Subject: Folding twelve-rotor drone, 11 kg payload

Hello,

We supply lifting drones to firms that build aerial filming and survey systems, and they fit their own cameras and sensors. We need a folding twelve-rotor drone for them, 100 a year.

It must lift 11 kg. Take-off mass with that payload should stay within 25 kg, because above it many of our customers need another permit. It flies on two packs that they already own: six cells, 22.2 V, 16 Ah, 180 × 76 × 63 mm, each with two AS150 leads. With full payload we want 6 minutes of hover with a fifth of the charge left, thrust of 1.6 times the weight, and manoeuvres of 1.5 g. If one motor fails, it must still land under control.

Payloads hang on two 12 mm tubes at 155 mm centres. Some gimbals have closed eyes that must be threaded onto these. Others need a flat face with four M4 screws on a 60 mm square, and a six-pole GX12 socket with pack voltage at 5 A. A few loads are slung from two rings of 6 mm wire. Leave 300 mm of height between the flat face and the ground. In flight the landing gear must stay out of the camera's view, no more than 60 mm below that face.

Ready to fly, it may measure 1.65 m over the blade tips and 600 mm high. Folded, with the propellers on, it must fit a 1.25 m square on a van floor. One person should unfold it with a single hand tool.

It works outdoors in dry weather, from dusty ground and short grass. It must take a level landing at 1 m/s on hard ground with the full payload.

Regards

# The design

**What 25 kg leaves**

With 11 kg of payload, 25 kg leaves 14 kg for the craft, so I open with a budget of 13.9 kg. The two packs take 3.9 of it. Carbon laminate would suit plates and arms best, but our workshop cuts metal and has no laminate process. I build in thin aluminium and add up honestly: motors 4.1 kg, propellers 1.0, arms and pods 2.7, centre frame 1.5, undercarriage 2.47, wiring and avionics 1.15, packs 3.9. That is about 16.8 kg, or 27.8 kg at take-off. The mass target is missed, and everything below is sized for 28 kg.

The load cases follow. In a 1.5 g manoeuvre I let three arms carry everything: 28 × 9.81 × 1.5 / 3 = 137 N a pod. The other case is the landing at 1 m/s.

**Twelve rotors within 1.65 m**

Twelve 18-inch propellers side by side in a ring need a radius of 457 / (2 sin 15°) = 883 mm, which makes 2.2 m over the tips. Six pods with one rotor above and one below need far less. I put the pods on a hexagon of 510 mm radius, which leaves 54 mm between neighbouring discs and 1.48 m overall. The two rotors of a pod turn opposite ways.

Hover at 28 kg needs about 0.79 N m a motor, an estimate for these blades. The bought outrunner, 390 KV and rated at 49 A, gives 9.55 / 390 × 49 = 1.2 N m without end, and 1.45 N m at the controllers' limit. Thrust follows torque, so the peak is 1.45 / 0.79 = 1.8 times the weight.

If a motor stops, its partner goes to 1.33 times hover thrust, or 1.05 N m. The opposite pod is cut to match, and the other four pods rise by 17%. All of that lies within the rating.

**Arms that fold with the propellers on**

Folding the arms down fails at once: a side rotor sits 436 mm from its pivot, and the pivot is only 460 mm above the floor, so the blades would meet the ground. The arms therefore swing level between two plates: front pair 30° inward, side pair 55° forward, rear pair 110° forward. At 90° a side arm would cross the front one. The blades have to be turned by hand so that they interleave.

The arm is a 6063 box profile, 24 wide and 52 deep with a 1.2 mm wall, and one section is sawn to three lengths. A side arm sees 137 N × 436 mm = 60 N m at its pivot holes. With about 1,670 mm³ of section modulus there, that is 36 MPa. The tip rises about 1 mm. A 24 mm round tube of the same wall would give about 10 mm.

A through bolt is the obvious pivot, but it would leave 7.8 mm on each side inside the tube, and the harness is 9.8 mm thick. I use two short shoulder screws, one from above and one from below, so the wires cross the fold near its axis. A third shoulder screw runs in a curved slot of the lower plate, whose ends are the stops. Four disc springs under its head press a bevelled bronze washer into a 0.5 mm detent at each end with 130 N. An M5 screw through the top plate locks the arm for flight. All four screws enter steel bushes in an aluminium insert bonded into the tube.

The plates are 2.5 mm 7075, routed, and fourteen posts turned from hexagon bar hold them 53 mm apart. That is the arm plus two 0.5 mm PET slip washers.

Each pod is two identical milled cups of 7075 that close on the arm's tip. The speed controllers sit inside them on thermal pads, so only battery and signal wires run down the arm, and the heat goes into the downwash.

**The payload and the packs**

Two 20 × 1.5 mm cross tubes hang from the lower plate on four milled hangers. The hangers also carry the 12 mm payload rails. Each rail is held by two dog-point screws, so it slides out to take closed eyes. A gimbal plate clamped under the rails gives the M4 square and the GX12 socket. For slung loads each cross tube has a clevis with an 8 mm gap and a 6 mm shoulder bolt.

The packs lie end to end on a tray above the cross tubes and go in from front and rear. Hover takes 4,700 W, or 212 A, so each of the four AS150 plugs carries 53 A of its 90. An arm's two 14 AWG pairs carry 17.5 A each, where four such wires side by side bear 23 A each. There is no fuse between the packs, so both must be charged alike before they are plugged in. A full pack could otherwise set an empty one alight, so the power board must get an ideal diode for each pack, sized for the peak current of 278 A. Their transistors, cooling and place on the board have to be worked out. The autopilot is set to refuse a start if the packs differ by more than 0.3 V, which at an estimated 10 mΩ a pack shifts 15 A from one to the other. It can see that only once each voltage is read ahead of its diode. A diode takes no current back from a braking rotor, and the voltage could then wreck the controllers, so each is set to run without braking before its pod is closed. The rotors have no fuses either, since one could open in flight; each controller limits its own current.

**Legs that leave the picture**

Fixed legs would stand in the camera's view. Each leg, two 16 mm struts and a skid, swings 77° outward until it is level. A small gear motor turns an M4 lead screw, whose barrel nut moves a forked knuckle. The screw locks itself, so no current is needed to hold a leg. The travel is 22.3 mm, or 32 turns, which takes about 5 s. A level leg weighs on the hinge with about 0.45 N m. The drive gives 0.5 N m at mid-stroke, where it is weakest, and 0.8 at the ends.

Landing governs the rest. I estimate a leg's stiffness at 116 N/mm. Stopping 28 kg from 1 m/s then puts about 1,420 N on each skid, 70 mm outboard of the hinge: 100 N m. At the nut this is 4.4 kN along the screw, or 500 MPa on its 8.8 mm² stress area, so the screw is class 12.9.

Only the front knuckle is driven. The rear strut's half, 50 N m, comes forward through a hinge tube of 42CrMo4. Two 4 mm spring pins in each knuckle hold 2 × 11.24 kN × 5.96 mm = 134 N m.

The nut stands 17.9 mm from the hinge and presses on one prong of the fork with 100 N m / 17.9 mm = 5.6 kN. That puts about 670 MPa into the skin at the prong's root, where 7075 would yield at about 500. The two driven knuckles are therefore milled from quenched and tempered 42CrMo4, which bears 750, and together weigh 0.12 kg more. The rear pair has the same shape in 7075.

The tees that join strut and skid are moulded in PA6-GF30. Their bores are cored, and open 0.25 mm a side toward the mouths as draft.

**Building and servicing it**

Pods are fitted out first, then closed on the arms. Posts, power board, autopilot and receiver go on the lower plate. The arms are laid in with their lower screws, the undercarriage is screwed on from inside, and the top plate closes the frame. Propellers go on after the outputs are tested, and the packs last. To change a motor or controller, its pod half comes off; the controller's supply leads are soldered and have to be undone.

**Against the brief**

Safe flight on the customers' two packs is missed: the model below doesn't have the pack diodes, and the start check can't work without them. Both hold up its release. The packs do fit: at least 3.7 mm stays free above them, and each of their four leads has its plug.

- Payload 11 kg: hover uses 66% of the motors' rating; to be tested in flight.
- Take-off mass 25 kg: missed, at about 27.8 kg. Where 25 kg is the legal limit, it lifts 8 kg. Carbon of equal thickness would save at most 43% of the 4.2 kg in arms, pods and frame, or 1.8 kg of the 2.8 needed. Question to the buyer: is 8 kg enough there, or can those customers get the permit?
- Hover for 6 minutes: 0.8 × 710 Wh / 4,700 W = 7.3 minutes; to be tested.
- Thrust 1.6 times the weight: 1.8 by estimate; to be tested.
- Loss of a motor: within the ratings; to be tested.
- 1.5 g: 36 MPa in the worst arm, and by estimate about 210 in its pivot screws, which are of class 12.9; to be tested.
- Size ready to fly: met, 1.48 of 1.65 m over the tips and about 542 of 600 mm high.
- Folded size: met, at most 1.11 × 1.06 m of the 1.25 m square, wherever the blades stand.
- Payload connections: met for rails (12 mm at 155 mm centres), M4 square (60 mm) and rings (6 mm wire in an 8 mm gap). The socket's steady 5 A isn't shown: it comes through a 5 A fuse, and common ones bear about three quarters of their rating for long, so the fuse has to be chosen anew. To thread a closed eye, the rail's clamps are loosened and its cable ties cut.
- Height under the flat face: met, 331 mm against 300, and about 319 at the bottom of a hard landing.
- Landing gear out of view: met. It hangs 28 of the allowed 60 mm below the face, or about 43 if a limit switch trips at its earliest.
- One person, one tool: a 3 mm hexagon key does it; the handling is to be tested. The six lock screws come out and can be lost, so they must be made captive in the top plate before release.
- Dry, dusty ground: the motors are open for cooling and have no seals; dust life is to be tested. Short grass: met, the lower blades turn about 370 mm above the ground.
- 100 a year: open until the machining time for a craft and the cost of the tees' mould are worked out.
- Landing at 1 m/s: on paper the lead screw holds with 500 of 1,080 MPa, the front cross tube with (100 N m + 710 N × 39 mm) / 375 mm³ = 340 of about 500, and the driven knuckles' forks with 670 of 750. The bending of the bronze drive nut and thrust plate under 4.4 kN must be worked out before the landing is tested.

The legs have no springs, so that landing gives the payload about 10 g. From about 1.1 m/s on, I expect the skin at the root of a driven knuckle's fork to yield a little, so it needs a look after a harder landing. A skid bends if the whole craft comes down on one tip. Questions to the buyer: do the payloads bear 10 g, and must a skid survive such a tip landing? If the payloads don't, the legs need dampers; if a skid must, it needs a stronger tube.

design.py (build123d, millimetres) builds the pieces and their assembly, and ends with product, the parts list, where each made piece names the folder of its shop programs. Its other words: bodies: what moves as one, the first standing still; joins: how the copies of a body hold; joints: a tree, each at 0 in the pose drawn; stops: copies that meet at the end of a range; loops: pins that close a linkage; couples: gears, screws, belts and cables; followers: pushed along until they touch; springs: their two ends; order: each copy with the way it comes from, and how far; show: about six seconds of the product at work; carries: the load of its use; yearly: how many are made in a year; spec: the ratings, loads, sizes and flows of such a product; drives: what moves each axis; tools: tool points with their payload; balances: it walks, flies, swims or balances; harnesses: wires and cables with their ends, holds and runs, cut to length. Part 1 of 3:

FILE: design.py
"""Twelve-rotor folding heavy-lift drone: six arms with coaxial pods, retracting skids. The nose points to +y."""
import math
from collections import namedtuple

from build123d import *


# ---- Arms: origin on the inner bolt, x toward the pod
ARM_Z = 460  # centre line above the floor
ARM_W, ARM_H, ARM_CROWN, ARM_BAND, ARM_CORNER = 24, 52, 21, 12, 5  # the sides lean in from an upright band to the crown
ARM_WALL = 1.2
BEAD_H, BEAD_W = 0.7, 3
ARM_TAIL = 11  # tube behind the inner bolt
ARM_SHORT = 34  # from the tube's tip to the rotor axis
TIP_BOLT = 50  # from the tip screw to the rotor axis
NOTCH_H, NOTCH_L, NOTCH_R = 26, 44, 6  # the harness leaves the root here
Kind = namedtuple("Kind", "name x y heading length bolts pivot lock fold")
FRONT = Kind("Front", 68, 207, 51.5, 300, 81, 0, 81, 30)
SIDE = Kind("Side", 22, 0, 0, 488, 52, 52, 0, 55)
REAR = Kind("Rear", 107, -222, -56, 265, 52, 0, 52, 110)
ARMS = [(FRONT, 1), (SIDE, 1), (REAR, 1), (REAR, -1), (SIDE, -1), (FRONT, -1)]  # clockwise from the nose
INSERT_W, INSERT_H, INSERT_CHAMFER = 18, 49.2, 3  # 0.2 of epoxy above and below, and 0.05 in the profile's smallest bore
INSERT_WEB, INSERT_BAR, INSERT_END, ROOT_BOSS, TIP_BOSS = 2, 3.5, 8, 13, 8.5
BUSH_D, BUSH_L, BUSH_SEAT = 9, 11.5, 4.8  # a steel bush in each root boss; a screw's shoulder stands this deep in it
SEAT_Z = INSERT_H / 2 - BUSH_SEAT
TIE_OFF, TIE_HOLE, TIE_Z = 20, 5, 6.5  # cable ties through the arm's wall, beside the inserts
SHOULDER_D, SHOULDER_L, SHOULDER_THREAD, SHOULDER_HEAD = 6, 10, 8, 3
SHOULDER_PLAY, ARM_HOLE = 0.03, SHOULDER_D + 0.2
WASHER_D, WASHER_T, LOCK_PAD_T, LOCK_L = 11, 0.5, 0.46, 16
STOP_L, FRICTION_D, FRICTION_T = 12, 14, 1  # shoulder of the stop screw, and the sprung washer under its head
DISCS, DISC_H, DETENT = 4, 0.62, 0.5  # its disc springs, and the seat that it drops into at each end of the slot
DETENT_D = FRICTION_D + 0.2

# ---- Pods: origin on the rotor axis, in the seam
POD_D, POD_H = 66, 29
POD_WALL = 2
POD_EDGE, POD_BLEND = 2, 5
SOCKET_L, SOCKET_W, BEAD_ROOM = 58, ARM_W + 0.2, BEAD_W / 2 + 0.3
SINK_D = 6.72  # ISO 10642 M3
EAR_X, EAR_Y, EAR_H, EAR_R = -41, 17.5, 7, 4
VENT_R, VENT_D, PHASE_BORE = 22, 14, 10  # a grommet in the vent at +y takes the phase leads
ESC, ESC_BOARD = (38, 20, 8), 5
ESC_X, ESC_PAD_T = -9, 1

# ---- Motors: origin on the mounting face
BELL_D, BELL_FOOT, BELL_RIM, MOTOR_H = 72, 6, 25, 30
BASE_D, BASE_T, BASE_VENTS, BASE_VENT = 66, 5.5, 36, (6, 3, 4)  # air slots round the rim: depth, width, height
MOTOR_PCD = 40  # four M3, whose heads lie clear of the speed controller
STATOR_D, STACK, STACK_Z, COIL_END, SLOTS, POLES = 64, 15, 8, 2, 24, 28
COIL_W, COIL_ROOM, POLE_W = 4.2, 0.6, 5.5  # a coil's width and its room under the spokes; a magnet's width
TUBE_D, SHAFT_D = 20, 6  # bearing tube and shaft
BEARING_D, BEARING_W, BEARING_Z = 15, 5, (2.5, 18)  # 696ZZ
CLIP_T = 0.7

# ---- Propellers: origin in the middle of the hub
HUB_D, HUB_T, PROP_PCD, PILOT_BORE = 32, 4.4, 18, SHAFT_D + 0.1
SPACER_D, SPACER_H = 26, 14
CAP_D, CAP_T = 27, 1.52
BLADE_LAND = 0.3  # thickness of the edges
# radius, leading edge, trailing edge, thickness, blade angle, share of the thickness below the chord
BLADE = [(9, 9, -9, 3.6, 2, 0.5), (22, 9, -9, 4.2, 5, 0.5), (45, 11, -15, 4.3, 20, 0.3), (75, 13, -27, 4, 24, 0.1), (108, 14, -28, 3.3, 18, 0.05),
         (150, 13, -21.5, 2.6, 12.5, 0.05), (190, 11, -14, 2, 9.5, 0.05), (218, 8.5, -8.5, 1.6, 7.5, 0.05), (228, 5.5, -6.5, 1.3, 7, 0.05)]
PROP_Z = POD_H + MOTOR_H + SPACER_H + HUB_T / 2
SPIN = [1, -1, -1, 1, 1, -1, -1, 1, 1, -1, -1, 1]  # rotors 1 to 12, upper then lower; 1 is anticlockwise from above
BLADE_AT = [115, 112, 62, 63, 6, 3, 57, 53, 1, 2, 68, 68]
PARKED_AT = [4, 56, 40, 28, 32, 4, 60, 60, 72, 28, 0, 60]  # here the blades interleave for folding

# ---- Centre frame: outlines are (x, y, corner radius) of the right half
PLATE_T = 2.5
FLOOR_Z, ROOF_Z = ARM_Z - ARM_H / 2 - WASHER_T, ARM_Z + ARM_H / 2 + WASHER_T
LOWER_Z, TOP_Z = FLOOR_Z - PLATE_T, ROOF_Z + PLATE_T
TAIL_R, TAIL_CENTRE = 280, -531.6
TAIL_EDGE = [(0, -213, TAIL_R), (139, -288.5, 8), (153, -279, 15)]
FLANK = [(84, -10, 100), (75, 70, 150), (94, 143, 120), (133, 203, 100), (157, 247, 20), (148, 284, 10)]
TOP_OUTLINE = [*TAIL_EDGE, (168, -243, 3), (120, -208, 60), (93, -182, 30), (84, -152, 15), (73, -144, 15), (43, -142, 18), (35, -103, 50),
               (43, -67, 15), (56, -57, 8), (62, -37, 8), (84, -34, 5), *FLANK, (122, 289, 10), (0, 212, 220)]
LOWER_OUTLINE = [*TAIL_EDGE, (173, -238, 50), (166, -185, 50), (100, -140, 20), (50, -134, 12), (42, -100, 40), (50, -66, 20), (84, -40, 20),
                 *FLANK, (100, 299, 30), (68, 299, 10), (0, 222, 70)]  # lobes for the stop slots
TOP_WINDOWS = [[(4.5, -236, 2.5), (41, -236, 2.5), (17, -197, 2.5), (4.5, -197, 2.5)], [(4.5, -184, 2.5), (19, -184, 2.5), (7, -165, 2.5)],
               [(5, -131, 2.5), (11, -131, 2.5), (11, -96, 2.5), (5, -96, 2.5)], [(55, 35, 3), (67, 35, 3), (69, 86, 3), (55, 86, 3)],
               [(55, 105, 3), (71, 105, 3), (89, 158, 3), (55, 158, 3)], [(3, 184, 3), (10, 184, 3), (10, 208, 3), (3, 208, 3)]]
TOP_SPARE = [(156, -246), (39, 141), (16, 143), (50, -9), (50, 15)]  # accessory holes
LOWER_WINDOWS = [[(9, 86, 6), (42, 86, 6), (42, 168, 6), (9, 168, 6)], [(22, -234, 5), (84, -240, 5), (60, -172, 5), (22, -166, 5)],
                 [(36, 22, 5), (64, 22, 5), (62, 66, 5), (36, 66, 5)]]
POST_AF, POST_H, POST_THREAD = 5.5, ROOF_Z - FLOOR_Z, 7  # hexagon bar, for a spanner
POST_D = POST_AF / math.cos(math.radians(30))
FAIRING_R, FAIRING_ARC, FAIRING_POST_R, FAIRING_POSTS = TAIL_R + 1.5, 27, TAIL_R + 8, (7.5, 16.5)
FAIRING_FLANGE, FAIRING_HOLE = 12, 6.6
FAIRING_LAND, FAIRING_MITRE = 2, 30  # the flanges' corners are cut away for the arms
REAR_POST, MID_POST, FRONT_POST, HANGER_POST = (37, -152), (22, 42), (39, 195), (73, -160)
POSTS = [(s * x, y) for x, y in [REAR_POST, MID_POST, FRONT_POST, HANGER_POST, (10, 241),
         *[(FAIRING_POST_R * math.sin(math.radians(a)), TAIL_CENTRE + FAIRING_POST_R * math.cos(math.radians(a))) for a in FAIRING_POSTS]] for s in (1, -1)]
WAIST_POST = (30, -85)  # carries a harness clip, and is screwed from below only
FLOOR_POSTS = [*POSTS, WAIST_POST, (-WAIST_POST[0], WAIST_POST[1])]
BUNDLE_D, CLIP_WALL, CLIP_W, CLIP_OFF, CLIP_Z = 9.8, 1.6, 6, 11.3, ARM_Z + 10  # an arm's harness and its clips
# The right-hand clips: post, heading of the harness, and 1 if that passes on the post's left
CLIPS = {"Front": (FRONT_POST, 225, 1), "Side": (MID_POST, 80, -1), "Rear": (MID_POST, 80, 1), "waist": (WAIST_POST, 110, 1), "tail": (REAR_POST, 115, 1)}
FLOOR_TIES, FLOOR_TIE_X = (-18, 26), 6  # bridges for the autopilot's harness
INLET_TIE, INLET_TIE_W = (76, 133), 20  # takes the pull of the pack plugs off the board
GROMMET_AT, GROMMET_HOLE = (61, 165), 8  # retract leads
CLEAR = {1.6: 1.8, 3: 3.4, 4: 4.5, 5: 5.5}  # clearance holes
PITCH = {1.6: 0.35, 3: 0.5, 4: 0.7, 5: 0.8}
BREAK, LEAD_IN = 0.3, 0.5  # chamfers

# ---- Undercarriage: clamps and hangers have their origin on the cross tube, z along it, y up
CROSS_Y, CROSS_Z, CROSS_D, CROSS_L, TUBE_WALL = 160, 341, 20, 368, 1
CROSS_WALL, PIN_D = 1.5, 3  # spring pins place and clock the hangers and the clevis on a cross tube
RAIL_X, RAIL_Z, RAIL_D, RAIL_L = 77.5, 373, 12, 356  # gimbal rail standard: 12 mm tubes at 155 mm centres
GLUE_GAP = 0.1  # on the diameter
HANGER_X, HANGER_W, HANGER_H, HANGER_WALL, HANGER_FLANGE = 81, 28, LOWER_Z - CROSS_Z, 2.5, 8
HANGER_SCREWS = [(-6, 5), (6, 5)]  # across and along the tube
CROSS_PINS = (-HANGER_X, 0, HANGER_X)
DOG_D, DOG_L, DOG_HOLE, RAIL_SCREW_L = 2.5, 2.2, 2.6, 12  # ISO 4028 M4: its dog point stands in a hole of the rail
HEAD_ROOM = (6.5, 2.5)  # pocket for a post's screw head
RING_R, CLAMP_T, CLAMP_FOOT, SLIT, JAW, CLAMP_BLEND = 13, 6, 14, 2, 6, 2
TRAY_CLAMP_X, TRAY_SCREW, TRAY_THREAD, TRAY_PINCH, TRAY_LUG = 31, 12, 6.5, 20, 29
GEAR_PINCH, GEAR_LUG, GEAR_LEG_T = 17, 21, 8
CLEVIS_W, CLEVIS_PIN, CLEVIS_ROUND = 18, 24, 8
CLEVIS_T, CLEVIS_GAP, CLEVIS_THROAT = 16, 8, 13
TRAY, TRAY_Z = (132, 376), CROSS_Z + CLAMP_FOOT
TRAY_HOLES = [(s * TRAY_CLAMP_X, e * CROSS_Y + y) for e in (1, -1) for s in (1, -1) for y in (TRAY_SCREW, -TRAY_SCREW)]
TRAY_WINDOWS = [(55, 157, 13, 38), (55, 107, 13, 42), (55, 53, 13, 46), (14, 78, 20, 116)]  # x, y, width, length, in each quarter
PACK = (76, 180, 63)
PACK_STOP, PACK_STOP_SCREW = (48, 16, 9), 17  # the packs butt on it; the side arms' stop screws hang over the gap
PACK_Y = (PACK[1] + PACK_STOP[1]) / 2
PACK_PAD = (72, 176, 1)  # it covers the tray's sunk screws
PACK_Z = TRAY_Z + PLATE_T + PACK_PAD[2]
STRAP_W, STRAP_T, STRAP_Y = 20, 1.2, (-125, -60, 60, 125)
PAYLOAD_Z, PAYLOAD_Y, PAYLOAD_HOLES = 331, 45, 60  # gimbal plate under the tray: its clamps, and four M4 on a square
PAYLOAD_OUTLINE = [(85, -53, 6), (85, 68, 6)]
PAYLOAD_WINDOWS = [(0, 0, 48, 48), (56, -4, 32, 60), (-56, -4, 32, 60)]  # x, y, width, length
RAIL_RING, RAIL_CLAMP_T, RAIL_PINCH, RAIL_LUG, RAIL_THREAD, RAIL_DROP = 9.5, 8, 12, 16, 9, RAIL_Z - PAYLOAD_Z - PLATE_T

# ---- Retracts: origin on the hinge, x outward, y up, z along the hinge
HINGE_X, HINGE_Z = 134, 313
HINGE_D = 12
SPLAY, RETRACT = 13, 77
HOUSING_X, HOUSING_Y, HOUSING_W = (-42, 23), (-9, 23), 30
LEG_Y = CROSS_Y - CLAMP_FOOT - HOUSING_W / 2
FORK_X, KNUCKLE_W, FORK_W = -22, 20, 20.4
CLAMP_AT, CLAMP_SCREW_Y, HOUSING_THREAD = (HANGER_X + (HANGER_W + CLAMP_T) / 2 - HINGE_X, 11), (-4, 4), 7  # the inner clamp butts on the hanger
SCREW_Y, NUT_D, NUT_L, SLOT_W = 14, 9, HOUSING_W - 1, 9.1  # lead screw above the hinge, its nut and the nut's slots
NUT_X = SCREW_Y * math.tan(math.radians(RETRACT / 2))
OVERRUN, BUFFER_L, BUFFER_T = 1, 3.5, 4  # from where a limit switch stops the nut to the rubber buffers in its slots
SLOT_X = NUT_X + OVERRUN + BUFFER_L
MAGNET_D, MAGNET_H, HALL_X = 3, 2, NUT_X + 3  # a Hall switch trips 2.8 to 4.1 before the magnet is under it
LIMIT_BOARD, LIMIT_NOTCH = (37, 21, 1.6), HINGE_D + 2
LIMIT_HOLES = [(s * CLAMP_AT[1], CLAMP_SCREW_Y[1]) for s in (1, -1)]
LEVER_ANGLE, LEVER_L, LEVER_W = 90 - RETRACT / 2 - SPLAY, 22, 19
RELIEF_W, RELIEF_FROM, PIN_ANGLE, PIN_DEPTH = 5, 7.5, 145, 25  # way for the lead screw, and the cross pins
KNUCKLE_PIN_D, KNUCKLE_PINS = 4, (-4, 4)  # two spring pins side by side carry a knuckle's torque into the hinge tube
HINGE_PINS = [e * LEG_Y + z for e in (-1, 1) for z in KNUCKLE_PINS]
KNUCKLE_L, STRUT_TOP, STRUT_D = 32, 14, 16
HINGE_WALL, HINGE_PLAY, STRUT_SOCKET = 2.5, 0.08, 16.27  # the socket is drilled 41/64 inch
COUPLING_D, COUPLING_L, COUPLING_THREAD, COUPLING_PLAY, SET_SCREW_AT = 10, 13, 6.7, 0.1, (3, 10)
NEEDLE_D, NEEDLE_H = 14, 4  # AXK 0414 between two AS washers
COUPLING_BORE, COUPLING_ROOM, ROD_L, ROD_IN = 3.1, NEEDLE_D + 0.5, 55, 5.5
ROOM_L = COUPLING_L + 2 * COUPLING_PLAY + NEEDLE_H
THRUST, THRUST_SCREW = (HOUSING_W, 18, 5), 10.5
N20_BOSS, N20_SCREW, N20_HEAD, N20_SINK = 4, 4.5, 3.2, 3.5  # N20 face: two M1.6 at 9 mm
SKID_D, SKID_WALL, SKID_L = 10, 1.5, 630
FOOT_D, FOOT_L, FOOT_END = 16, 30, 4
TEE_L, TEE_H, TEE_SEAT, TEE_WALL = 52, 32, 11, 2
TEE_DRAFT = 0.25  # each bore opens so much a side toward its mouth
LEG_L = (HINGE_Z - FOOT_D / 2) / math.cos(math.radians(SPLAY))

# ---- Electrics
BOARD, BOARD_CORNER, BOARD_Y, BOARD_LIFT = (116, 110, 2), 3, 127, 5
BOARD_HOLES = [(-52, -50), (52, -50), (-52, 49), (52, 49), (0, -9), (0, 19)]
BOARD_Z = FLOOR_Z + BOARD_LIFT
INLET_X, INLET_Y, INLET_PITCH, INLET_DRILL = 36, (-2, 20.5), 10.9, 5.4  # plated holes for the AWG8 pairs
PILOT, PILOT_Y, PILOT_PAD_T = (50, 80, 16), -102, 3
PILOT_PORTS = {"main": (-9, 4, 10), "aux": (9, 4, 10), "power1": (-17, 11, 6), "power2": (6, 11, 6), "can": (18, 11, 4)}  # x, z, pins
PILOT_Z = FLOOR_Z + PILOT_PAD_T
RECEIVER, RECEIVER_Y = (27, 40, 12), -214
HD_LINK, HD_LINK_Y = (50, 28, 12), 53  # on the gimbal plate, beside the camera
PORT_Z, SBUS_X = 6, 7  # sockets in the ends of the radios
UFL_IN, UFL_H = 5, 1.2  # two U.FL sockets on top of each radio
STUB_D, STUB_L, STUB_THREAD, STUD_H = 10, 40, (6, 0.75), 7  # aerials that hang below the plates
STUB_AT = [(s * x, y, z) for x, y, z in ((105, -185, LOWER_Z), (72, 60, PAYLOAD_Z)) for s in (1, -1)]  # the receiver's, the HD link's
OUTLET_AT, OUTLET_THREAD, OUTLET_H = (-55, 42), (12, 1), 10  # GX12 panel socket for the payload
PANEL_NUT_H = 2.5
VIDEO, VIDEO_AT, AERIAL_HEADING, AERIAL_Z = (22, 30, 12), (-40, 28), 234, 5
PEDESTAL_Y, PEDESTAL_H, PEDESTAL_W, PEDESTAL_L, PEDESTAL_WALL, PEDESTAL_SCREWS = -50, 32, (26, 33), 24, 3, (-17, 2)
GPS_D, GPS_H, GPS_LEAD = 48, 8, (38, 3)  # its lead leaves this far out and up
PACK_VOLTS, HOVER_AMPS, PHASE_AMPS = 22.2, 17.5, 27  # in hover at 28 kg: into a speed controller, and in each lead of its motor
# The power board's sockets and their nets from pin 1 on; the autopilot's have the pin order of the Pixhawk standard
PINOUT = {**{f"{hand} pack {n}": ["GND", "VBAT"] for hand in ("right", "left") for n in (1, 2)},
          "main": [None, *[f"PWM{n}" for n in range(1, 9)], "GND"],
          "aux": [None, *[f"PWM{n}" for n in range(9, 13)], "LEGS_UP", "LEGS_DOWN", "PWM13", "PWM14", "GND"],
          "power1": ["+5VA", "+5VA", "AMPS1", "VOLTS1", "GND", "GND"], "power2": ["+5VB", "+5VB", "AMPS2", "VOLTS2", "GND", "GND"],
          "can": ["CAN_5V", "CAN_H", "CAN_L", "GND"], "gps": ["CAN_5V", "CAN_H", "CAN_L", "GND"], "link": ["+12V", "CAN_H", "CAN_L", "GND"],
          "video": ["+12V", "VIDEO", "GND"], "payload": ["VPAY", "PWM13", "VIDEO", "GND", "PWM14", "GND"],
          "right retract": ["RIGHT_A", "RIGHT_B", "+12VL", "RIGHT_UP", "RIGHT_DOWN", "GND"],
          "left retract": ["LEFT_A", "LEFT_B", "+12VL", "LEFT_DOWN", "LEFT_UP", "GND"]}  # the left nut runs the other way under its board
LIMIT_PINOUT = ["+12V", "END_1", "END_2", "GND"]
SOCKET = {port: f"J{n + 1}" for n, port in enumerate(PINOUT)}
ARM_SOCKETS = [[f"J{len(PINOUT) + 3 * a + n}" for n in (1, 2, 3)] for a in range(6)]  # upper outlet, lower outlet, signals

UP = (Align.CENTER, Align.CENTER, Align.MIN)
DOWN = (Align.CENTER, Align.CENTER, Align.MAX)
FLIP = Rot(180, 0, 0)


# ---- Features that several pieces share
def rounded(corners):
    """A sketch through corners (x, y, radius)."""
    with BuildSketch() as outline:
        with BuildLine():
            Polyline([c[:2] for c in corners], close=True)
        make_face()
        for x, y, radius in corners:
            if radius:
                fillet(outline.vertices().sort_by_distance((x, y, 0))[0], radius)
    return outline.sketch


def both_halves(half):
    return half + [(-x, y, r) for x, y, r in reversed(half) if x]


def left_and_right(corners):
    return [rounded(corners), rounded([(-x, y, r) for x, y, r in reversed(corners)])]


def polar(radius, angle):
    return radius * math.cos(math.radians(angle)), radius * math.sin(math.radians(angle))


def on_circle(sketch, radius):
    """The corners where something joins a circle about the origin."""
    return [v for v in sketch.vertices() if abs(math.hypot(v.X, v.Y) - radius) < 0.001 and abs(v.Y) > 0.001]


def drill(at, along, d, depth):
    with Locations(Plane(origin=at, z_dir=along)):
        Cylinder(d / 2, depth, align=UP, mode=Mode.SUBTRACT)


def tap_blind(at, along, m, depth):
    """A thread with its core hole three pitches deeper."""
    drill(at, along, m, depth)
    drill(at, along, m - PITCH[m], depth + 3 * PITCH[m])


def lead_in(at, along, d):
    with Locations(Plane(origin=at, z_dir=along)):
        Cone(d / 2 + LEAD_IN, d / 2 - LEAD_IN, 2 * LEAD_IN, align=UP, mode=Mode.SUBTRACT)


def lead_ins(d, width):
    """Both mouths of a bore along z."""
    for s in (1, -1):
        lead_in((0, 0, s * width / 2), (0, 0, -s), d)


def tube(d, wall, length):
    with BuildPart() as piece:
        with BuildSketch():
            Circle(d / 2)
            Circle(d / 2 - wall, mode=Mode.SUBTRACT)
        extrude(amount=length / 2, both=True)
    return piece.part


def ring(d, bore, height):
    with BuildPart() as piece:
        Cylinder(d / 2, height, align=UP)
        Hole(bore / 2)
    return piece.part


def pad(size):
    with BuildPart() as piece:
        with BuildSketch():
            RectangleRounded(size[0], size[1], 2)
        extrude(amount=size[2])
    return piece.part


def along_arm(kind, side, distance):
    x, y = polar(distance, kind.heading)
    return side * (kind.x + x), kind.y + y


# ---- Centre frame
def make_top_plate():
    with BuildPart() as plate:
        with BuildSketch():
            add(rounded(both_halves(TOP_OUTLINE)))
            for window in TOP_WINDOWS:
                add(left_and_right(window), mode=Mode.SUBTRACT)
        extrude(amount=PLATE_T)
        with Locations(*POSTS, *[(s * x, y) for x, y in TOP_SPARE for s in (1, -1)], *[(0, PEDESTAL_Y + y) for y in PEDESTAL_SCREWS]):
            Hole(CLEAR[3] / 2)
        with Locations(*[along_arm(kind, side, kind.pivot) for kind, side in ARMS]):
            Hole(SHOULDER_D / 2 + 0.05)
        with Locations(*[along_arm(kind, side, kind.lock) for kind, side in ARMS]):
            Hole(2.6)  # close on the M5 lock screw
    return plate.part


def stop_way(kind):
    """The way of a right arm's stop screw, from spread to folded."""
    with BuildLine(mode=Mode.PRIVATE):
        arc = CenterArc(along_arm(kind, 1, kind.pivot), kind.bolts, kind.heading + (180 if kind.pivot else 0), kind.fold)
    return arc


def stop_slot(kind):
    with BuildSketch() as slot:
        SlotArc(stop_way(kind), SHOULDER_D + 0.2)
    return slot.sketch


def detents():
    return [(s * end.X, end.Y) for kind in (FRONT, SIDE, REAR) for end in stop_way(kind).positions([0, 1]) for s in (1, -1)]


def make_lower_plate():
    with BuildPart() as plate:
        with BuildSketch():
            add(rounded(both_halves(LOWER_OUTLINE)))
            for window in LOWER_WINDOWS:
                add(left_and_right(window), mode=Mode.SUBTRACT)
            for slot in map(stop_slot, (FRONT, SIDE, REAR)):
                add([slot, slot.mirror(Plane.YZ)], mode=Mode.SUBTRACT)
        extrude(amount=PLATE_T)
        with Locations(*FLOOR_POSTS, *[(x, BOARD_Y + y) for x, y in BOARD_HOLES]):
            Hole(CLEAR[3] / 2)
        with Locations(*[(s * (HANGER_X + along), e * CROSS_Y + across) for across, along in HANGER_SCREWS for s in (1, -1) for e in (1, -1)],
                       *[(s * FLOOR_TIE_X, y) for y in FLOOR_TIES for s in (1, -1)],
                       *[(s * INLET_TIE[0], INLET_TIE[1] + e * INLET_TIE_W / 2) for s in (1, -1) for e in (1, -1)]):
            Hole(CLEAR[4] / 2)
        with Locations(*[at[:2] for at in STUB_AT[:2]]):
            Hole(STUB_THREAD[0] / 2 + 0.1)
        with Locations(*detents()):
            Cone(DETENT_D / 2, DETENT_D / 2 - DETENT, DETENT, align=UP, mode=Mode.SUBTRACT)
        with Locations(*[along_arm(kind, side, kind.pivot) for kind, side in ARMS]):
            Hole(SHOULDER_D / 2 + 0.05)
        with Locations(*[(s * GROMMET_AT[0], GROMMET_AT[1]) for s in (1, -1)]):
            Hole(GROMMET_HOLE / 2)
    return plate.part


def make_frame_post():
    with BuildPart() as post:
        Cylinder(POST_D / 2 + BREAK, POST_H, align=UP)
        chamfer(post.edges().filter_by(GeomType.CIRCLE), 2 * BREAK)
        with BuildSketch():
            RegularPolygon(POST_AF / 2, 6, major_radius=False)
        extrude(amount=POST_H, mode=Mode.INTERSECT)
        tap_blind((0, 0, 0), (0, 0, 1), 3, POST_THREAD)
        tap_blind((0, 0, POST_H), (0, 0, -1), 3, POST_THREAD)
    return post.part


def make_harness_clip():
    """A sleeve that is keyed on a post's flats, and a cradle that the harness is pressed into, along x."""
    grip = BUNDLE_D / 2 - 0.1
    with BuildPart() as clip:
        Cylinder(POST_D / 2 + GLUE_GAP + CLIP_WALL, grip + CLIP_WALL, align=DOWN)
        with BuildSketch(Plane.YZ):
            Rectangle(CLIP_OFF + grip + CLIP_WALL, grip + CLIP_WALL, align=(Align.MIN, Align.MAX))
            with Locations((CLIP_OFF, 0)):
                Circle(grip + CLIP_WALL)
                Circle(grip, mode=Mode.SUBTRACT)
                Polygon((-2.5, 0), (2.5, 0), (5, 8), (-5, 8), align=None, mode=Mode.SUBTRACT)  # mouth with a lead-in
        extrude(amount=CLIP_W / 2, both=True)
        with BuildSketch():
            RegularPolygon(POST_AF / 2 + GLUE_GAP, 6, major_radius=False)
        extrude(amount=-BUNDLE_D, mode=Mode.SUBTRACT)
    return clip.part


def fairing_section():
    """A channel with the arms' bead on its back; x runs from the back to the flanges' tips."""
    half, wall = POST_H / 2, ARM_WALL
    upper = [(-BEAD_H, BEAD_W / 6), (0, BEAD_W / 2), (0, half), (FAIRING_FLANGE, half), (FAIRING_FLANGE, half - wall), (wall, half - wall)]
    return upper + [(x, -y) for x, y in reversed(upper)]


def fairing_mitres():
    """Each lies on a cut, with its y toward the scrap."""
    return [Rot(0, 0, s * FAIRING_ARC) * Pos(FAIRING_R + FAIRING_LAND, 0) * Rot(0, 0, s * FAIRING_MITRE - 90) for s in (1, -1)]


def make_tail_fairing():
    """Origin at the centre of its arc, its middle on +x. Four posts pass through its flanges."""
    with BuildPart() as fairing:
        with BuildSketch(Plane.XZ.rotated((0, 0, -FAIRING_ARC))):
            with Locations((FAIRING_R, 0)):
                Polygon(*fairing_section()[::-1], align=None)
        revolve(revolution_arc=2 * FAIRING_ARC)
        with Locations(*fairing_mitres()):
            Box(4 * FAIRING_FLANGE, FAIRING_FLANGE, POST_H, align=(Align.CENTER, Align.MIN, Align.CENTER), mode=Mode.SUBTRACT)
        with Locations(*[polar(FAIRING_POST_R, s * a) for a in FAIRING_POSTS for s in (1, -1)]):
            Hole(FAIRING_HOLE / 2)
    return fairing.part


def make_pedestal():
    low, high, wall = PEDESTAL_W[0] / 2, PEDESTAL_W[1] / 2, PEDESTAL_WALL
    with BuildPart() as pedestal:
        with BuildSketch(Plane.XZ):
            add(rounded(both_halves([(low, 0, 0), (high, PEDESTAL_H / 2, 20), (high, PEDESTAL_H, 1)])))
        extrude(amount=PEDESTAL_L / 2, both=True)
        with BuildSketch(Plane.XZ.offset(wall - PEDESTAL_L / 2)):
            add(rounded(both_halves([(low - wall + 0.5, wall, 2), (high - wall, PEDESTAL_H / 2, 17), (high - wall, PEDESTAL_H - wall, 2)])))
        extrude(amount=PEDESTAL_L, mode=Mode.SUBTRACT)
        with BuildSketch():
            with Locations((0, PEDESTAL_SCREWS[0] + 3)):
                RectangleRounded(14, 18, 5)  # toe for the outer screw
        extrude(amount=wall)
        with Locations(*[(0, y) for y in PEDESTAL_SCREWS]):
            Hole(CLEAR[3] / 2)
        drill((0, PEDESTAL_SCREWS[1], PEDESTAL_H), (0, 0, -1), 7, wall)  # way for the inner screw and its driver
    return pedestal.part


def make_power_board():
    with BuildPart() as board:
        with BuildSketch():
            RectangleRounded(BOARD[0], BOARD[1], BOARD_CORNER)
            with Locations(*BOARD_HOLES):
                Circle(1.6, mode=Mode.SUBTRACT)
            with Locations(*[(0, y) for y in INLET_Y]):
                with GridLocations(2 * INLET_X, INLET_PITCH, 2, 2):
                    Circle(INLET_DRILL / 2, mode=Mode.SUBTRACT)
        extrude(amount=BOARD[2])
    return board.part


def make_autopilot_pad():
    return pad((PILOT[0] - 4, PILOT[1] - 4, PILOT_PAD_T))


# ---- Arms
def arm_section(inset=0):
    """The outside of the box tube, or with an inset its inside."""
    w, crown, h, band, r = ARM_W / 2 - inset, ARM_CROWN / 2 - inset, ARM_H / 2 - inset, ARM_BAND / 2, ARM_CORNER - inset
    bead = [] if inset else [(w, -BEAD_W / 2, 0), (w + BEAD_H, -BEAD_W / 6, 0), (w + BEAD_H, BEAD_W / 6, 0), (w, BEAD_W / 2, 0)]
    return rounded(both_halves([(crown, -h, r), (w, -band, 0), *bead, (w, band, 0), (crown, h, r)]))


def arm_ties(kind):
    """At the root and at the tip. A tie is looped in through two holes, the harness is drawn through the loop, and the tie is pulled tight outside."""
    return kind.bolts + TIE_OFF, kind.length - TIP_BOLT - TIE_OFF


def arm_tube(kind):
    with BuildPart() as arm:
        with BuildSketch(Plane.YZ.offset(-ARM_TAIL)):
            add(arm_section())
            add(arm_section(ARM_WALL), mode=Mode.SUBTRACT)
        extrude(amount=ARM_TAIL + kind.length - ARM_SHORT)
        with BuildSketch(Plane.XZ):
            RectangleRounded(2 * NOTCH_L, NOTCH_H, NOTCH_R)
        extrude(amount=-ARM_W, mode=Mode.SUBTRACT)
        with Locations((0, 0), (kind.bolts, 0)):
            Hole(ARM_HOLE / 2)
        with Locations((kind.length - TIP_BOLT, 0)):
            Hole(CLEAR[4] / 2)
        for x in arm_ties(kind):
            for z in (-TIE_Z, TIE_Z):
                drill((x, 0, z), (0, 1, 0), TIE_HOLE, ARM_W)
    return arm.part


def make_front_arm():
    return arm_tube(FRONT)


def make_side_arm():
    return arm_tube(SIDE)


def make_rear_arm():
    return arm_tube(REAR)


def insert_channel(bolts, boss_h):
    """The room between an insert's upper and lower bar, which swell to a boss at each bolt."""
    bar, boss = INSERT_H / 2 - INSERT_BAR, INSERT_H / 2 - boss_h
    between = [(7, boss, 2), (9, bar, 5), (bolts - 9, bar, 5), (bolts - 7, boss, 2)] if bolts else []
    edge = [(-INSERT_END, boss, 0), *between, (bolts + INSERT_END, boss, 0)]
    return rounded([(x, -z, r) for x, z, r in edge] + edge[::-1])


def insert(bolts, boss_h):
    """A channel that is bonded into the arm; the harness passes between its bosses, which are bushed at the root and tapped at the tip."""
    with BuildPart() as channel:
        with Locations((bolts / 2, 0, 0)):
            Box(bolts + 2 * INSERT_END, INSERT_W, INSERT_H)
        chamfer(channel.edges().filter_by(Axis.X), INSERT_CHAMFER)
        with BuildSketch(Plane.XZ.offset(INSERT_W / 2 - INSERT_WEB)):
            add(insert_channel(bolts, boss_h))
        extrude(amount=-INSERT_W, mode=Mode.SUBTRACT)
        if bolts:
            with BuildSketch(Plane.XZ):
                with Locations((bolts / 2, 0)):
                    with GridLocations(30, 0, bolts // 30, 1):
                        Circle(12)  # lightening holes
            extrude(amount=INSERT_W, mode=Mode.SUBTRACT)
            for x in (0, bolts):
                for s in (1, -1):
                    mouth = (x, 0, s * INSERT_H / 2), (0, 0, -s)
                    drill(*mouth, BUSH_D + GLUE_GAP, BUSH_L)
                    drill(*mouth, CLEAR[5], boss_h)
                    lead_in(*mouth, BUSH_D + GLUE_GAP)
        else:
            Hole(2)
    return channel.part


def make_long_insert():
    return insert(FRONT.bolts, ROOT_BOSS)


def make_root_insert():
    return insert(SIDE.bolts, ROOT_BOSS)


def make_tip_insert():
    return insert(0, TIP_BOSS)


def make_root_bush():
    """Its mouth lies on z = 0. It gives a screw a steel thread and seat, and is shut in by the arm's wall."""
    with BuildPart() as bush:
        Cylinder(BUSH_D / 2, BUSH_L, align=DOWN)
        chamfer(bush.edges().filter_by(GeomType.CIRCLE), BREAK)
        CounterBoreHole(2.5, SHOULDER_D / 2, BUSH_SEAT)
    return bush.part


def make_slip_washer():
    return ring(WASHER_D, SHOULDER_D + 0.3, WASHER_T)


def make_lock_pad():
    """Bonded under the top plate; the arm's round crown runs in beneath it."""
    return ring(WASHER_D, CLEAR[5], LOCK_PAD_T)


def make_friction_washer():
    """Its bevel, on z = 0, climbs out of a detent in the lower plate."""
    with BuildPart() as washer:
        Cylinder(FRICTION_D / 2, FRICTION_T, align=UP)
        chamfer(washer.edges().group_by(Axis.Z)[0], DETENT)
        Hole(ARM_HOLE / 2)
    return washer.part


def pod_plan(ears=False):
    half, ear_end, ear_side = SOCKET_W / 2 + POD_WALL, EAR_X - EAR_R - 1, EAR_Y + EAR_R
    side = [(-SOCKET_L, half, 0), *([(ear_end, half, POD_BLEND), (ear_end, ear_side, 2), (0, ear_side, 0)] if ears else [(0, half, 0)])]
    with BuildSketch() as plan:
        Circle(POD_D / 2)
        add(rounded([(x, -y, r) for x, y, r in side] + side[::-1]))
        fillet(on_circle(plan, POD_D / 2), POD_BLEND)
    return plan.sketch


def make_pod_half():
    """A cup that carries one motor and its controller, with half of the socket for the arm."""
    with BuildPart() as pod:
        extrude(pod_plan(), POD_H)
        fillet(pod.edges().group_by(Axis.Z)[-1].sort_by(Axis.X)[1:], POD_EDGE)
        extrude(pod_plan(ears=True), EAR_H)
        Cylinder(POD_D / 2 - POD_WALL, ARM_H / 2, align=UP, mode=Mode.SUBTRACT)
        with Locations((-SOCKET_L / 2, 0)):
            Box(SOCKET_L, SOCKET_W, ARM_H / 2, align=UP, mode=Mode.SUBTRACT)
            Box(SOCKET_L, SOCKET_W + 2 * BEAD_H, BEAD_ROOM, align=UP, mode=Mode.SUBTRACT)  # room for the arm's bead
        with PolarLocations(VENT_R, 3, -90, 270):
            Hole(VENT_D / 2)
        with Locations(Plane.XY.offset(ARM_H / 2).reverse()):
            with PolarLocations(MOTOR_PCD / 2, 4, 45):
                CounterSinkHole(CLEAR[3] / 2, SINK_D / 2, counter_sink_angle=90)
        with Locations((-TIP_BOLT, 0)):
            Hole(CLEAR[4] / 2)
        drill((EAR_X, EAR_Y, 0), (0, 0, 1), CLEAR[3], EAR_H)
        drill((EAR_X, -EAR_Y, 0), (0, 0, 1), 3, EAR_H)
    return pod.part


def make_thermal_pad():
    return pad((ESC[0], ESC[1], ESC_PAD_T))


# ---- Propellers
def blade_section(row, hand):
    radius, lead, trail, thick, angle, below = row
    stations = [0, 0.05, 0.17, 0.37, 0.6, 0.8, 1]

    def skin(share, land):
        return [(hand * (y := lead + (trail - lead) * s), y * math.tan(math.radians(angle)) + land + share * (thick - BLADE_LAND) * 2.9 * s ** 0.6 * (1 - s))
                for s in stations]

    back, face = skin(1 - below, BLADE_LAND / 2), skin(-below, -BLADE_LAND / 2)
    with BuildSketch(Plane.YZ.offset(radius)) as aerofoil:
        with BuildLine():
            for points in (back, face):
                add(Edge.make_spline([Vector(p) for p in points], parameters=stations))
            Line(back[0], face[0])
            Line(back[-1], face[-1])
        make_face()
    return aerofoil.sketch


def propeller(hand):
    with BuildPart() as blade:
        loft([blade_section(row, hand) for row in BLADE])
    with BuildPart() as prop:
        Cylinder(HUB_D / 2, HUB_T, rotation=(0, 0, 60))
        with PolarLocations(0, 3):
            add(blade.part)
        Hole(PILOT_BORE / 2)
        with PolarLocations(PROP_PCD / 2, 6):
            Hole(CLEAR[3] / 2)
    return prop.part


def make_propeller_ccw():
    return propeller(1)


def make_propeller_cw():
    return propeller(-1)


def make_propeller_spacer():
    with BuildPart() as spacer:
        Cylinder(SPACER_D / 2, SPACER_H, align=UP)
        chamfer(spacer.edges().filter_by(GeomType.CIRCLE), LEAD_IN)
        Hole(PILOT_BORE / 2)
        with PolarLocations(PROP_PCD / 2, 6):
            Hole(CLEAR[3] / 2)
    return spacer.part


def make_clamp_plate():
    with BuildPart() as plate:
        Cylinder(CAP_D / 2, CAP_T, align=UP)
        Hole(2)
        with PolarLocations(PROP_PCD / 2, 6):
            Hole(CLEAR[3] / 2)
    return plate.part


# ---- Undercarriage
def make_hanger():
    rail, inner = RAIL_Z - CROSS_Z, 2 * (RING_R - HANGER_WALL)
    with BuildPart() as hanger:
        with BuildSketch():
            Circle(RING_R)
            Rectangle(2 * RING_R, HANGER_H, align=(Align.CENTER, Align.MIN))
            Circle((CROSS_D + GLUE_GAP) / 2, mode=Mode.SUBTRACT)
            for low, high in ((RING_R, rail - RAIL_D / 2 - 2), (rail + RAIL_D / 2 + 2, HANGER_H - HANGER_FLANGE)):  # windows
                with Locations((0, (low + high) / 2)):
                    RectangleRounded(inner, high - low, 5, mode=Mode.SUBTRACT)
        extrude(amount=HANGER_W / 2, both=True)
        drill((-RING_R, rail, RAIL_X - HANGER_X), (1, 0, 0), RAIL_D + GLUE_GAP, 2 * RING_R)
        lead_ins(CROSS_D + GLUE_GAP, HANGER_W)
        lead_in((-RING_R, rail, RAIL_X - HANGER_X), (1, 0, 0), RAIL_D + GLUE_GAP)
        lead_in((RING_R, rail, RAIL_X - HANGER_X), (-1, 0, 0), RAIL_D + GLUE_GAP)
        for across, along in HANGER_SCREWS:
            drill((across, HANGER_H, along), (0, -1, 0), 4, HANGER_FLANGE + 3)
        drill((0, HANGER_H, HANGER_POST[0] - HANGER_X), (0, -1, 0), *HEAD_ROOM)
        drill((-RING_R, 0, 0), (1, 0, 0), PIN_D, 2 * RING_R)
        drill((0, rail, 0), (0, 0, 1), 4, HANGER_W / 2)
    return hanger.part


def cross_drilled(d, wall, length, hole, places):
    with BuildPart() as piece:
        add(tube(d, wall, length))
        for z in places:
            drill((d, 0, z), (-1, 0, 0), hole, 2 * d)
    return piece.part


def make_cross_tube():
    return cross_drilled(CROSS_D, CROSS_WALL, CROSS_L, PIN_D, CROSS_PINS)


def make_rail():
    """With its two set screws backed out it slides from the hangers, and takes closed eyes."""
    return cross_drilled(RAIL_D, TUBE_WALL, RAIL_L, DOG_HOLE, (-CROSS_Y, CROSS_Y))


def make_rail_clamp():
    """Origin on the rail; its leg passes beside the tray and carries the gimbal plate."""
    with BuildPart() as clamp:
        with BuildSketch() as outline:
            Circle(RAIL_RING)
            Rectangle(RAIL_CLAMP_T, RAIL_DROP, align=(Align.CENTER, Align.MAX))
            add(rounded([(-JAW, 0, 0), (JAW, 0, 0), (JAW, RAIL_LUG, 1), (-JAW, RAIL_LUG, 1)]))
            fillet(on_circle(outline, RAIL_RING), CLAMP_BLEND)
            Circle(RAIL_D / 2, mode=Mode.SUBTRACT)
            Rectangle(SLIT, RAIL_LUG, align=(Align.CENTER, Align.MIN), mode=Mode.SUBTRACT)
        extrude(amount=RAIL_CLAMP_T / 2, both=True)
        lead_ins(RAIL_D, RAIL_CLAMP_T)
        drill((0, RAIL_PINCH, 0), (1, 0, 0), CLEAR[3], JAW)
        drill((0, RAIL_PINCH, 0), (-1, 0, 0), 3, JAW)
        tap_blind((0, -RAIL_DROP, 0), (0, 1, 0), 4, RAIL_THREAD)
    return clamp.part


def make_gimbal_plate():
    with BuildPart() as plate:
        with BuildSketch():
            add(rounded(both_halves(PAYLOAD_OUTLINE)))
            for x, y, width, length in PAYLOAD_WINDOWS:
                with Locations((x, y)):
                    RectangleRounded(width, length, 10, mode=Mode.SUBTRACT)
        extrude(amount=PLATE_T)
        for pattern in ((2 * RAIL_X, 2 * PAYLOAD_Y), (PAYLOAD_HOLES, PAYLOAD_HOLES)):
            with GridLocations(*pattern, 2, 2):
                Hole(CLEAR[4] / 2)
        with Locations(*[at[:2] for at in STUB_AT[2:]]):
            Hole(STUB_THREAD[0] / 2 + 0.1)
        with Locations(OUTLET_AT):
            Hole(OUTLET_THREAD[0] / 2 + 0.1)
    return plate.part


def make_tray_clamp():
    with BuildPart() as clamp:
        with BuildSketch() as outline:
            Circle(RING_R)
            add(rounded(both_halves([(TRAY_SCREW + 4, 3, 1), (TRAY_SCREW + 4, CLAMP_FOOT, 1)])))
            add(rounded(both_halves([(JAW, -TRAY_LUG, 3), (JAW, 0, 0)])))
            fillet(on_circle(outline, RING_R), CLAMP_BLEND)
            Circle(CROSS_D / 2, mode=Mode.SUBTRACT)
            Rectangle(SLIT, TRAY_LUG, align=(Align.CENTER, Align.MAX), mode=Mode.SUBTRACT)
        extrude(amount=CLAMP_T / 2, both=True)
        lead_ins(CROSS_D, CLAMP_T)
        drill((0, -TRAY_PINCH, 0), (-1, 0, 0), CLEAR[3], JAW)
        drill((0, -TRAY_PINCH, 0), (1, 0, 0), 3, JAW)
        for x in (-TRAY_SCREW, TRAY_SCREW):
            tap_blind((x, CLAMP_FOOT, 0), (0, -1, 0), 3, TRAY_THREAD)
    return clamp.part


def make_gear_clamp():
    drop = HINGE_Z - CROSS_Z
    with BuildPart() as clamp:
        with BuildSketch() as outline:
            Circle(RING_R)
            add(rounded([(CLAMP_FOOT - GEAR_LEG_T, drop + HOUSING_Y[0], 1), (CLAMP_FOOT, drop + HOUSING_Y[0], 1),
                         (CLAMP_FOOT, 8, 2), (CLAMP_FOOT - GEAR_LEG_T, 8, 0)]))
            add(rounded([(-GEAR_LUG, -JAW, 1), (0, -JAW, 0), (0, JAW, 0), (-GEAR_LUG, JAW, 1)]))
            fillet(on_circle(outline, RING_R), CLAMP_BLEND)
            Circle(CROSS_D / 2, mode=Mode.SUBTRACT)
            Rectangle(GEAR_LUG, SLIT, align=(Align.MAX, Align.CENTER), mode=Mode.SUBTRACT)
        extrude(amount=CLAMP_T / 2, both=True)
        lead_ins(CROSS_D, CLAMP_T)
        drill((-GEAR_PINCH, 0, 0), (0, 1, 0), CLEAR[3], JAW)
        drill((-GEAR_PINCH, 0, 0), (0, -1, 0), 3, JAW)
        for y in CLAMP_SCREW_Y:
            drill((CLAMP_FOOT, drop + y, 0), (-1, 0, 0), CLEAR[3], GEAR_LEG_T)
    return clamp.part


def clevis_outline():
    with BuildSketch() as outline:
        Circle(RING_R)
        Rectangle(CLEVIS_T, CLEVIS_PIN + CLEVIS_W / 2, align=(Align.CENTER, Align.MAX))
        fillet(on_circle(outline, RING_R), 5)
    return outline.sketch


def clevis_gap():
    with BuildSketch() as gap:
        with Locations((0, -CLEVIS_THROAT - CLEVIS_PIN / 2 - 2)):
            SlotOverall(CLEVIS_PIN + 4, CLEVIS_GAP, 90)
    return gap.sketch


def make_payload_clevis():
    """Bonded and pinned on the cross tube; a sling's ring hangs on the plain shoulder of its bolt."""
    with BuildPart() as clevis:
        with BuildSketch():
            add(clevis_outline())
            Circle((CROSS_D + GLUE_GAP) / 2, mode=Mode.SUBTRACT)
            add(clevis_gap(), mode=Mode.SUBTRACT)
        extrude(amount=CLEVIS_W / 2, both=True)
        fillet(clevis.edges().filter_by(Axis.X).group_by(Axis.Y)[0], CLEVIS_ROUND)
        lead_ins(CROSS_D + GLUE_GAP, CLEVIS_W)
        drill((-RING_R, -CLEVIS_PIN, 0), (1, 0, 0), ARM_HOLE, 2 * RING_R)
        drill((-RING_R - 1, 0, 0), (1, 0, 0), PIN_D, 2 * RING_R + 2)
    return clevis.part


def make_battery_tray():
    with BuildPart() as tray:
        with BuildSketch():
            RectangleRounded(*TRAY, 8)
            for x, y, width, length in TRAY_WINDOWS:
                with GridLocations(2 * x, 2 * y, 2, 2):
                    RectangleRounded(width, length, 3, mode=Mode.SUBTRACT)
            with Locations(*[(s * (PACK[0] / 2 + 3), y) for y in STRAP_Y for s in (1, -1)]):
                RectangleRounded(6, STRAP_W + 6, 2.5, mode=Mode.SUBTRACT)  # strap slots
        extrude(amount=PLATE_T)
        with Locations(*[(x, y, PLATE_T) for x, y in TRAY_HOLES]):
            CounterSinkHole(CLEAR[3] / 2, SINK_D / 2, counter_sink_angle=90)
        with GridLocations(2 * PACK_STOP_SCREW, 0, 2, 1):
            Hole(CLEAR[3] / 2)
    return tray.part


def make_pack_pad():
    return pad(PACK_PAD)

def make_pack_stop():
    with BuildPart() as stop:
        add(pad(PACK_STOP))
        with GridLocations(2 * PACK_STOP_SCREW, 0, 2, 1):
            Hole(CLEAR[3] / 2)
    return stop.part


# ---- Retracts and legs
def make_retract_housing():
    (x0, x1), (y0, y1) = HOUSING_X, HOUSING_Y
    with BuildPart() as housing:
        with BuildSketch():
            add(rounded([(x0, y0, 1), (x1, y0, 4), (x1, y1, 6), (x0, y1, 1)]))
            Circle(HINGE_D / 2, mode=Mode.SUBTRACT)
            with Locations((0, SCREW_Y)):
                SlotCenterToCenter(2 * SLOT_X, SLOT_W, mode=Mode.SUBTRACT)  # guides the nut, and holds a buffer at each end
        extrude(amount=HOUSING_W / 2, both=True)
        lead_ins(HINGE_D, HOUSING_W)
        with Locations((FORK_X, y0, 0)):
            Box(x1 - FORK_X, y1 - y0, FORK_W, align=(Align.MIN, Align.MIN, Align.CENTER), mode=Mode.SUBTRACT)
        drill((x0, SCREW_Y, 0), (1, 0, 0), COUPLING_ROOM, ROOM_L)
        drill((x0, SCREW_Y, 0), (1, 0, 0), CLEAR[4], FORK_X - x0)
        for s in (1, -1):
            tap_blind((x0, SCREW_Y, s * THRUST_SCREW), (1, 0, 0), 3, HOUSING_THREAD)
            for y in CLAMP_SCREW_Y:
                tap_blind((CLAMP_AT[0], y, s * HOUSING_W / 2), (0, 0, -s), 3, HOUSING_THREAD)
        with Locations((CLAMP_AT[1], CLAMP_SCREW_Y[0]), *LIMIT_HOLES):  # either cheek takes a clamp or the limit board
            Hole(1.5)
    return housing.part


def knuckle_outline():
    r, half = KNUCKLE_W / 2, LEVER_W / 2
    with BuildSketch() as outline:
        Circle(r)
        add(rounded(both_halves([(r, -KNUCKLE_L, 0.5), (r, 0, 0)])))
        add(rounded([(0, -half, 0), (LEVER_L, -half, 2), (LEVER_L, half, 2), (0, half, 0)]), rotation=LEVER_ANGLE)
        fillet(outline.vertices().filter_by(lambda v: abs(v.Y) > 0.001 and math.hypot(v.X, v.Y) < r + 1), 3.5)
        Circle(HINGE_D / 2, mode=Mode.SUBTRACT)
        with Locations(Rot(0, 0, LEVER_ANGLE) * Pos(SCREW_Y + 9.7, 0)):
            SlotCenterToCenter(20, SLOT_W, mode=Mode.SUBTRACT)  # fork for the nut, 0.3 deeper than it goes
    return outline.sketch


def make_knuckle():
    """The strut's socket points to -y."""
    way = Vector(*polar(1, PIN_ANGLE))
    with BuildPart() as knuckle:
        extrude(knuckle_outline(), KNUCKLE_W / 2, both=True)
        with Locations(Rot(0, 0, LEVER_ANGLE) * Pos(RELIEF_FROM, 0)):
            Box(LEVER_L, 2 * LEVER_W, RELIEF_W, align=(Align.MIN, Align.CENTER, Align.CENTER), mode=Mode.SUBTRACT)
        with BuildSketch():
            bore = STRUT_SOCKET / 2
            Polygon((0, -KNUCKLE_L), (bore, -KNUCKLE_L), (bore, -STRUT_TOP), (0, 0.6 * bore - STRUT_TOP), align=None)
        revolve(axis=Axis.Y, mode=Mode.SUBTRACT)
        lead_in((0, -KNUCKLE_L, 0), (0, 1, 0), STRUT_SOCKET)
        lead_ins(HINGE_D, KNUCKLE_W)
        for z in KNUCKLE_PINS:
            drill(way * (KNUCKLE_W / 2 + 2) + Vector(0, 0, z), -way, KNUCKLE_PIN_D, PIN_DEPTH + 2)
    return knuckle.part


def make_driven_knuckle():
    """The front one, of quenched and tempered steel: its fork takes the whole leg's torque."""
    return make_knuckle()


def make_hinge_tube():
    """Quenched and tempered tube. It carries the rear strut's torque to the driven front knuckle."""
    return cross_drilled(HINGE_D - HINGE_PLAY, HINGE_WALL - HINGE_PLAY / 2, 2 * LEG_Y + HOUSING_W, KNUCKLE_PIN_D, HINGE_PINS)


def make_buffer():
    """Origin at the centre of a slot's end. If a limit switch fails, the nut stalls on it softly and can be driven back."""
    with BuildPart() as buffer:
        with BuildSketch():
            Circle(NUT_D / 2)
            with Locations((NUT_D / 2, 0)):
                Rectangle(2 * BUFFER_L, NUT_D, mode=Mode.INTERSECT)
        extrude(amount=BUFFER_T)
    return buffer.part


def make_drive_nut():
    with BuildPart() as nut:
        Cylinder(NUT_D / 2, NUT_L)
        chamfer(nut.edges().filter_by(GeomType.CIRCLE), LEAD_IN)
        drill((-NUT_D, 0, 0), (1, 0, 0), 4, 2 * NUT_D)
        with BuildSketch(Plane.XZ):
            seat, floor = (MAGNET_D + GLUE_GAP) / 2, NUT_L / 2 - MAGNET_H
            Polygon((0, floor - 0.6 * seat), (seat, floor), (seat, NUT_L / 2), (0, NUT_L / 2), align=None)  # drilled for the magnet
        revolve(mode=Mode.SUBTRACT)
    return nut.part


def make_limit_board():
    """Straddles the hinge tube and covers the nut's slot."""
    with BuildPart() as board:
        with BuildSketch():
            RectangleRounded(LIMIT_BOARD[0], LIMIT_BOARD[1], BOARD_CORNER, align=(Align.CENTER, Align.MIN))
            Circle(LIMIT_NOTCH / 2, mode=Mode.SUBTRACT)
            with Locations(*LIMIT_HOLES):
                Circle(1.6, mode=Mode.SUBTRACT)
        extrude(amount=LIMIT_BOARD[2])
    return board.part


def make_coupling():
    """Joins the motor's D shaft to the lead screw, and is its thrust collar."""
    with BuildPart() as coupling:
        Cylinder(COUPLING_D / 2, COUPLING_L, align=UP)
        chamfer(coupling.edges().filter_by(GeomType.CIRCLE), BREAK)
        Hole(COUPLING_BORE / 2)
        tap_blind((0, 0, COUPLING_L), (0, 0, -1), 4, COUPLING_THREAD)
        for z in SET_SCREW_AT:
            drill((0, 0, z), (0, 1, 0), 3, COUPLING_D)
    return coupling.part


def make_thrust_plate():
    """The motor seats on z = 0, the coupling runs on the other face."""
    with BuildPart() as plate:
        with BuildSketch():
            RectangleRounded(THRUST[0], THRUST[1], 2)
        extrude(amount=THRUST[2])
        Hole(N20_BOSS / 2 + 0.1)
        with GridLocations(2 * THRUST_SCREW, 0, 2, 1):
            Hole(CLEAR[3] / 2)
        with Locations((-N20_SCREW, 0, THRUST[2]), (N20_SCREW, 0, THRUST[2])):
            CounterBoreHole(CLEAR[1.6] / 2, N20_HEAD / 2, N20_SINK)
    return plate.part


def make_strut():
    return tube(STRUT_D, TUBE_WALL, LEG_L - STRUT_TOP - TEE_SEAT)


def make_skid():
    return tube(SKID_D, SKID_WALL, SKID_L)


def tee_bores():
    """One half of the skid's bore, and the strut's socket with its cored neck."""
    skid, strut = SKID_D / 2 + GLUE_GAP, STRUT_D / 2 + GLUE_GAP
    with BuildPart() as sleeve:
        Cone(skid, skid + TEE_DRAFT, TEE_L / 2, align=UP)
    with BuildPart() as neck:
        with BuildSketch():
            ledge = STRUT_D / 2 - TUBE_WALL
            Polygon((0, 2), (3.5, 2), (ledge, TEE_SEAT), (strut, TEE_SEAT), (strut + TEE_DRAFT, TEE_H), (0, TEE_H), align=None)
        revolve(axis=Axis.Y)
    return sleeve.part, neck.part


def make_skid_tee():
    """The skid lies along z, the strut along y. Under load the skid's ends give, and the tee's belly bears on the ground."""
    sleeve, neck = tee_bores()
    skid, strut = SKID_D / 2 + GLUE_GAP, STRUT_D / 2 + GLUE_GAP
    with BuildPart() as tee:
        with BuildSketch(Plane.ZY):
            Polygon((-TEE_L / 2, 0), (-TEE_L / 2, -skid - 1.7), (-11, -skid - 2.4), (11, -skid - 2.4), (TEE_L / 2, -skid - 1.7), (TEE_L / 2, 0), align=None)
        revolve(axis=Axis.Z)
        with BuildSketch():
            Polygon((0, 0), (skid + 2, 0), (strut + TEE_WALL, TEE_SEAT - 2), (strut + TEE_WALL, TEE_H), (0, TEE_H), align=None)
        revolve(axis=Axis.Y)
        add([sleeve, sleeve.mirror(Plane.XY), neck], mode=Mode.SUBTRACT)
    return tee.part


def make_foot_cap():
    """Its mouth lies on z = 0."""
    with BuildPart() as cap:
        with BuildSketch(Plane.XZ):
            add(rounded([(SKID_D / 2, 0, 0), (FOOT_D / 2, 0, 0), (FOOT_D / 2, FOOT_L, 6), (0, FOOT_L, 0),
                         (0, FOOT_L - FOOT_END, 0), (SKID_D / 2, FOOT_L - FOOT_END, 0)]))
        revolve()
    return cap.part


# ---- Bought: outrunner motor
def make_motor_base():
    with BuildPart() as base:
        with BuildSketch():
            Circle(BASE_D / 2)
            with PolarLocations(VENT_R, 4):
                Circle(VENT_D / 2 + 2, mode=Mode.SUBTRACT)
            with PolarLocations(MOTOR_PCD / 2, 4, 45):
                Circle(1.5, mode=Mode.SUBTRACT)
        extrude(amount=BASE_T)
        with Locations((0, 0, BASE_T)):
            with PolarLocations(BASE_D / 2, BASE_VENTS):
                Box(2 * BASE_VENT[0], *BASE_VENT[1:], align=DOWN, mode=Mode.SUBTRACT)
        Cylinder(TUBE_D / 2, BEARING_Z[1] + BEARING_W, align=UP)
        Hole(BEARING_D / 2 - 1)
        drill((0, 0, 0), (0, 0, 1), BEARING_D, BEARING_Z[0] + BEARING_W)
        drill((0, 0, BEARING_Z[1]), (0, 0, 1), BEARING_D, BEARING_W)
    return base.part


def make_motor_stator():
    with BuildPart() as coil:
        Box(9, COIL_W, STACK + 2 * COIL_END)
        chamfer(coil.edges().filter_by(Axis.Y), 1.5)
    with BuildPart() as stator:
        with Locations((0, 0, STACK_Z + STACK / 2)):
            Cylinder(STATOR_D / 2, STACK)
            with PolarLocations(STATOR_D / 2 - 5, SLOTS, 180 / SLOTS):
                Box(12, 1.2, STACK, mode=Mode.SUBTRACT)
            with PolarLocations(STATOR_D / 2 - 6.5, SLOTS):
                add(coil.part)
        Hole(TUBE_D / 2)
    return stator.part


def make_motor_bell():
    r, seat, hub = BELL_D / 2, SPACER_D / 2 + 1, BEARING_Z[1] + BEARING_W
    groove, shaft, top = BEARING_Z[0] - CLIP_T, SHAFT_D / 2, MOTOR_H + SPACER_H + HUB_T - 1
    with BuildPart() as bell:
        with BuildSketch(Plane.XZ):
            Polygon((0, 0.8), (shaft, 0.8), (shaft, groove - 0.05), (2.5, groove - 0.05), (2.5, BEARING_Z[0] - 0.05),
                    (shaft, BEARING_Z[0] - 0.05), (shaft, hub), (4.2, hub),
                    (4.2, hub + 1), (seat, hub + 1), (seat + 2, MOTOR_H - 3), (STATOR_D / 2 - 3, STACK_Z + STACK + COIL_END + COIL_ROOM),
                    (r - 2, BELL_RIM - 1.5), (r - 2, BELL_FOOT), (r, BELL_FOOT), (r, BELL_RIM - 1), (r - 1.5, BELL_RIM + 1),
                    (seat, MOTOR_H), (shaft, MOTOR_H), (shaft, top - 0.5), (shaft - 0.5, top), (0, top), align=None)
        revolve()
        with BuildSketch(Plane.XY.offset(hub)):
            with PolarLocations(0, 6, 30):
                add(rounded([(17, -5.5, 2), (29, -12, 2), (32, 0, 20), (29, 12, 2), (17, 5.5, 2)]))  # air windows between six spokes
        extrude(amount=MOTOR_H, mode=Mode.SUBTRACT)
        with Locations((0, 0, STACK_Z + STACK / 2)):
            with PolarLocations(STATOR_D / 2 + 1.4, POLES, 180 / POLES):
                Box(2, POLE_W, STACK + 2)  # magnets
        for k in range(3):
            drill((*polar(PROP_PCD / 2, 60 + 120 * k), MOTOR_H), (0, 0, -1), 3, 6)
    return bell.part


def make_motor_bearing():
    with BuildPart() as bearing:
        add(ring(BEARING_D, SHAFT_D + 0.06, BEARING_W))
        with Locations((0, 0, 0), (0, 0, BEARING_W - 0.3)):
            add(ring(BEARING_D - 2.4, SHAFT_D + 2.8, 0.3), mode=Mode.SUBTRACT)  # shields
    return bearing.part
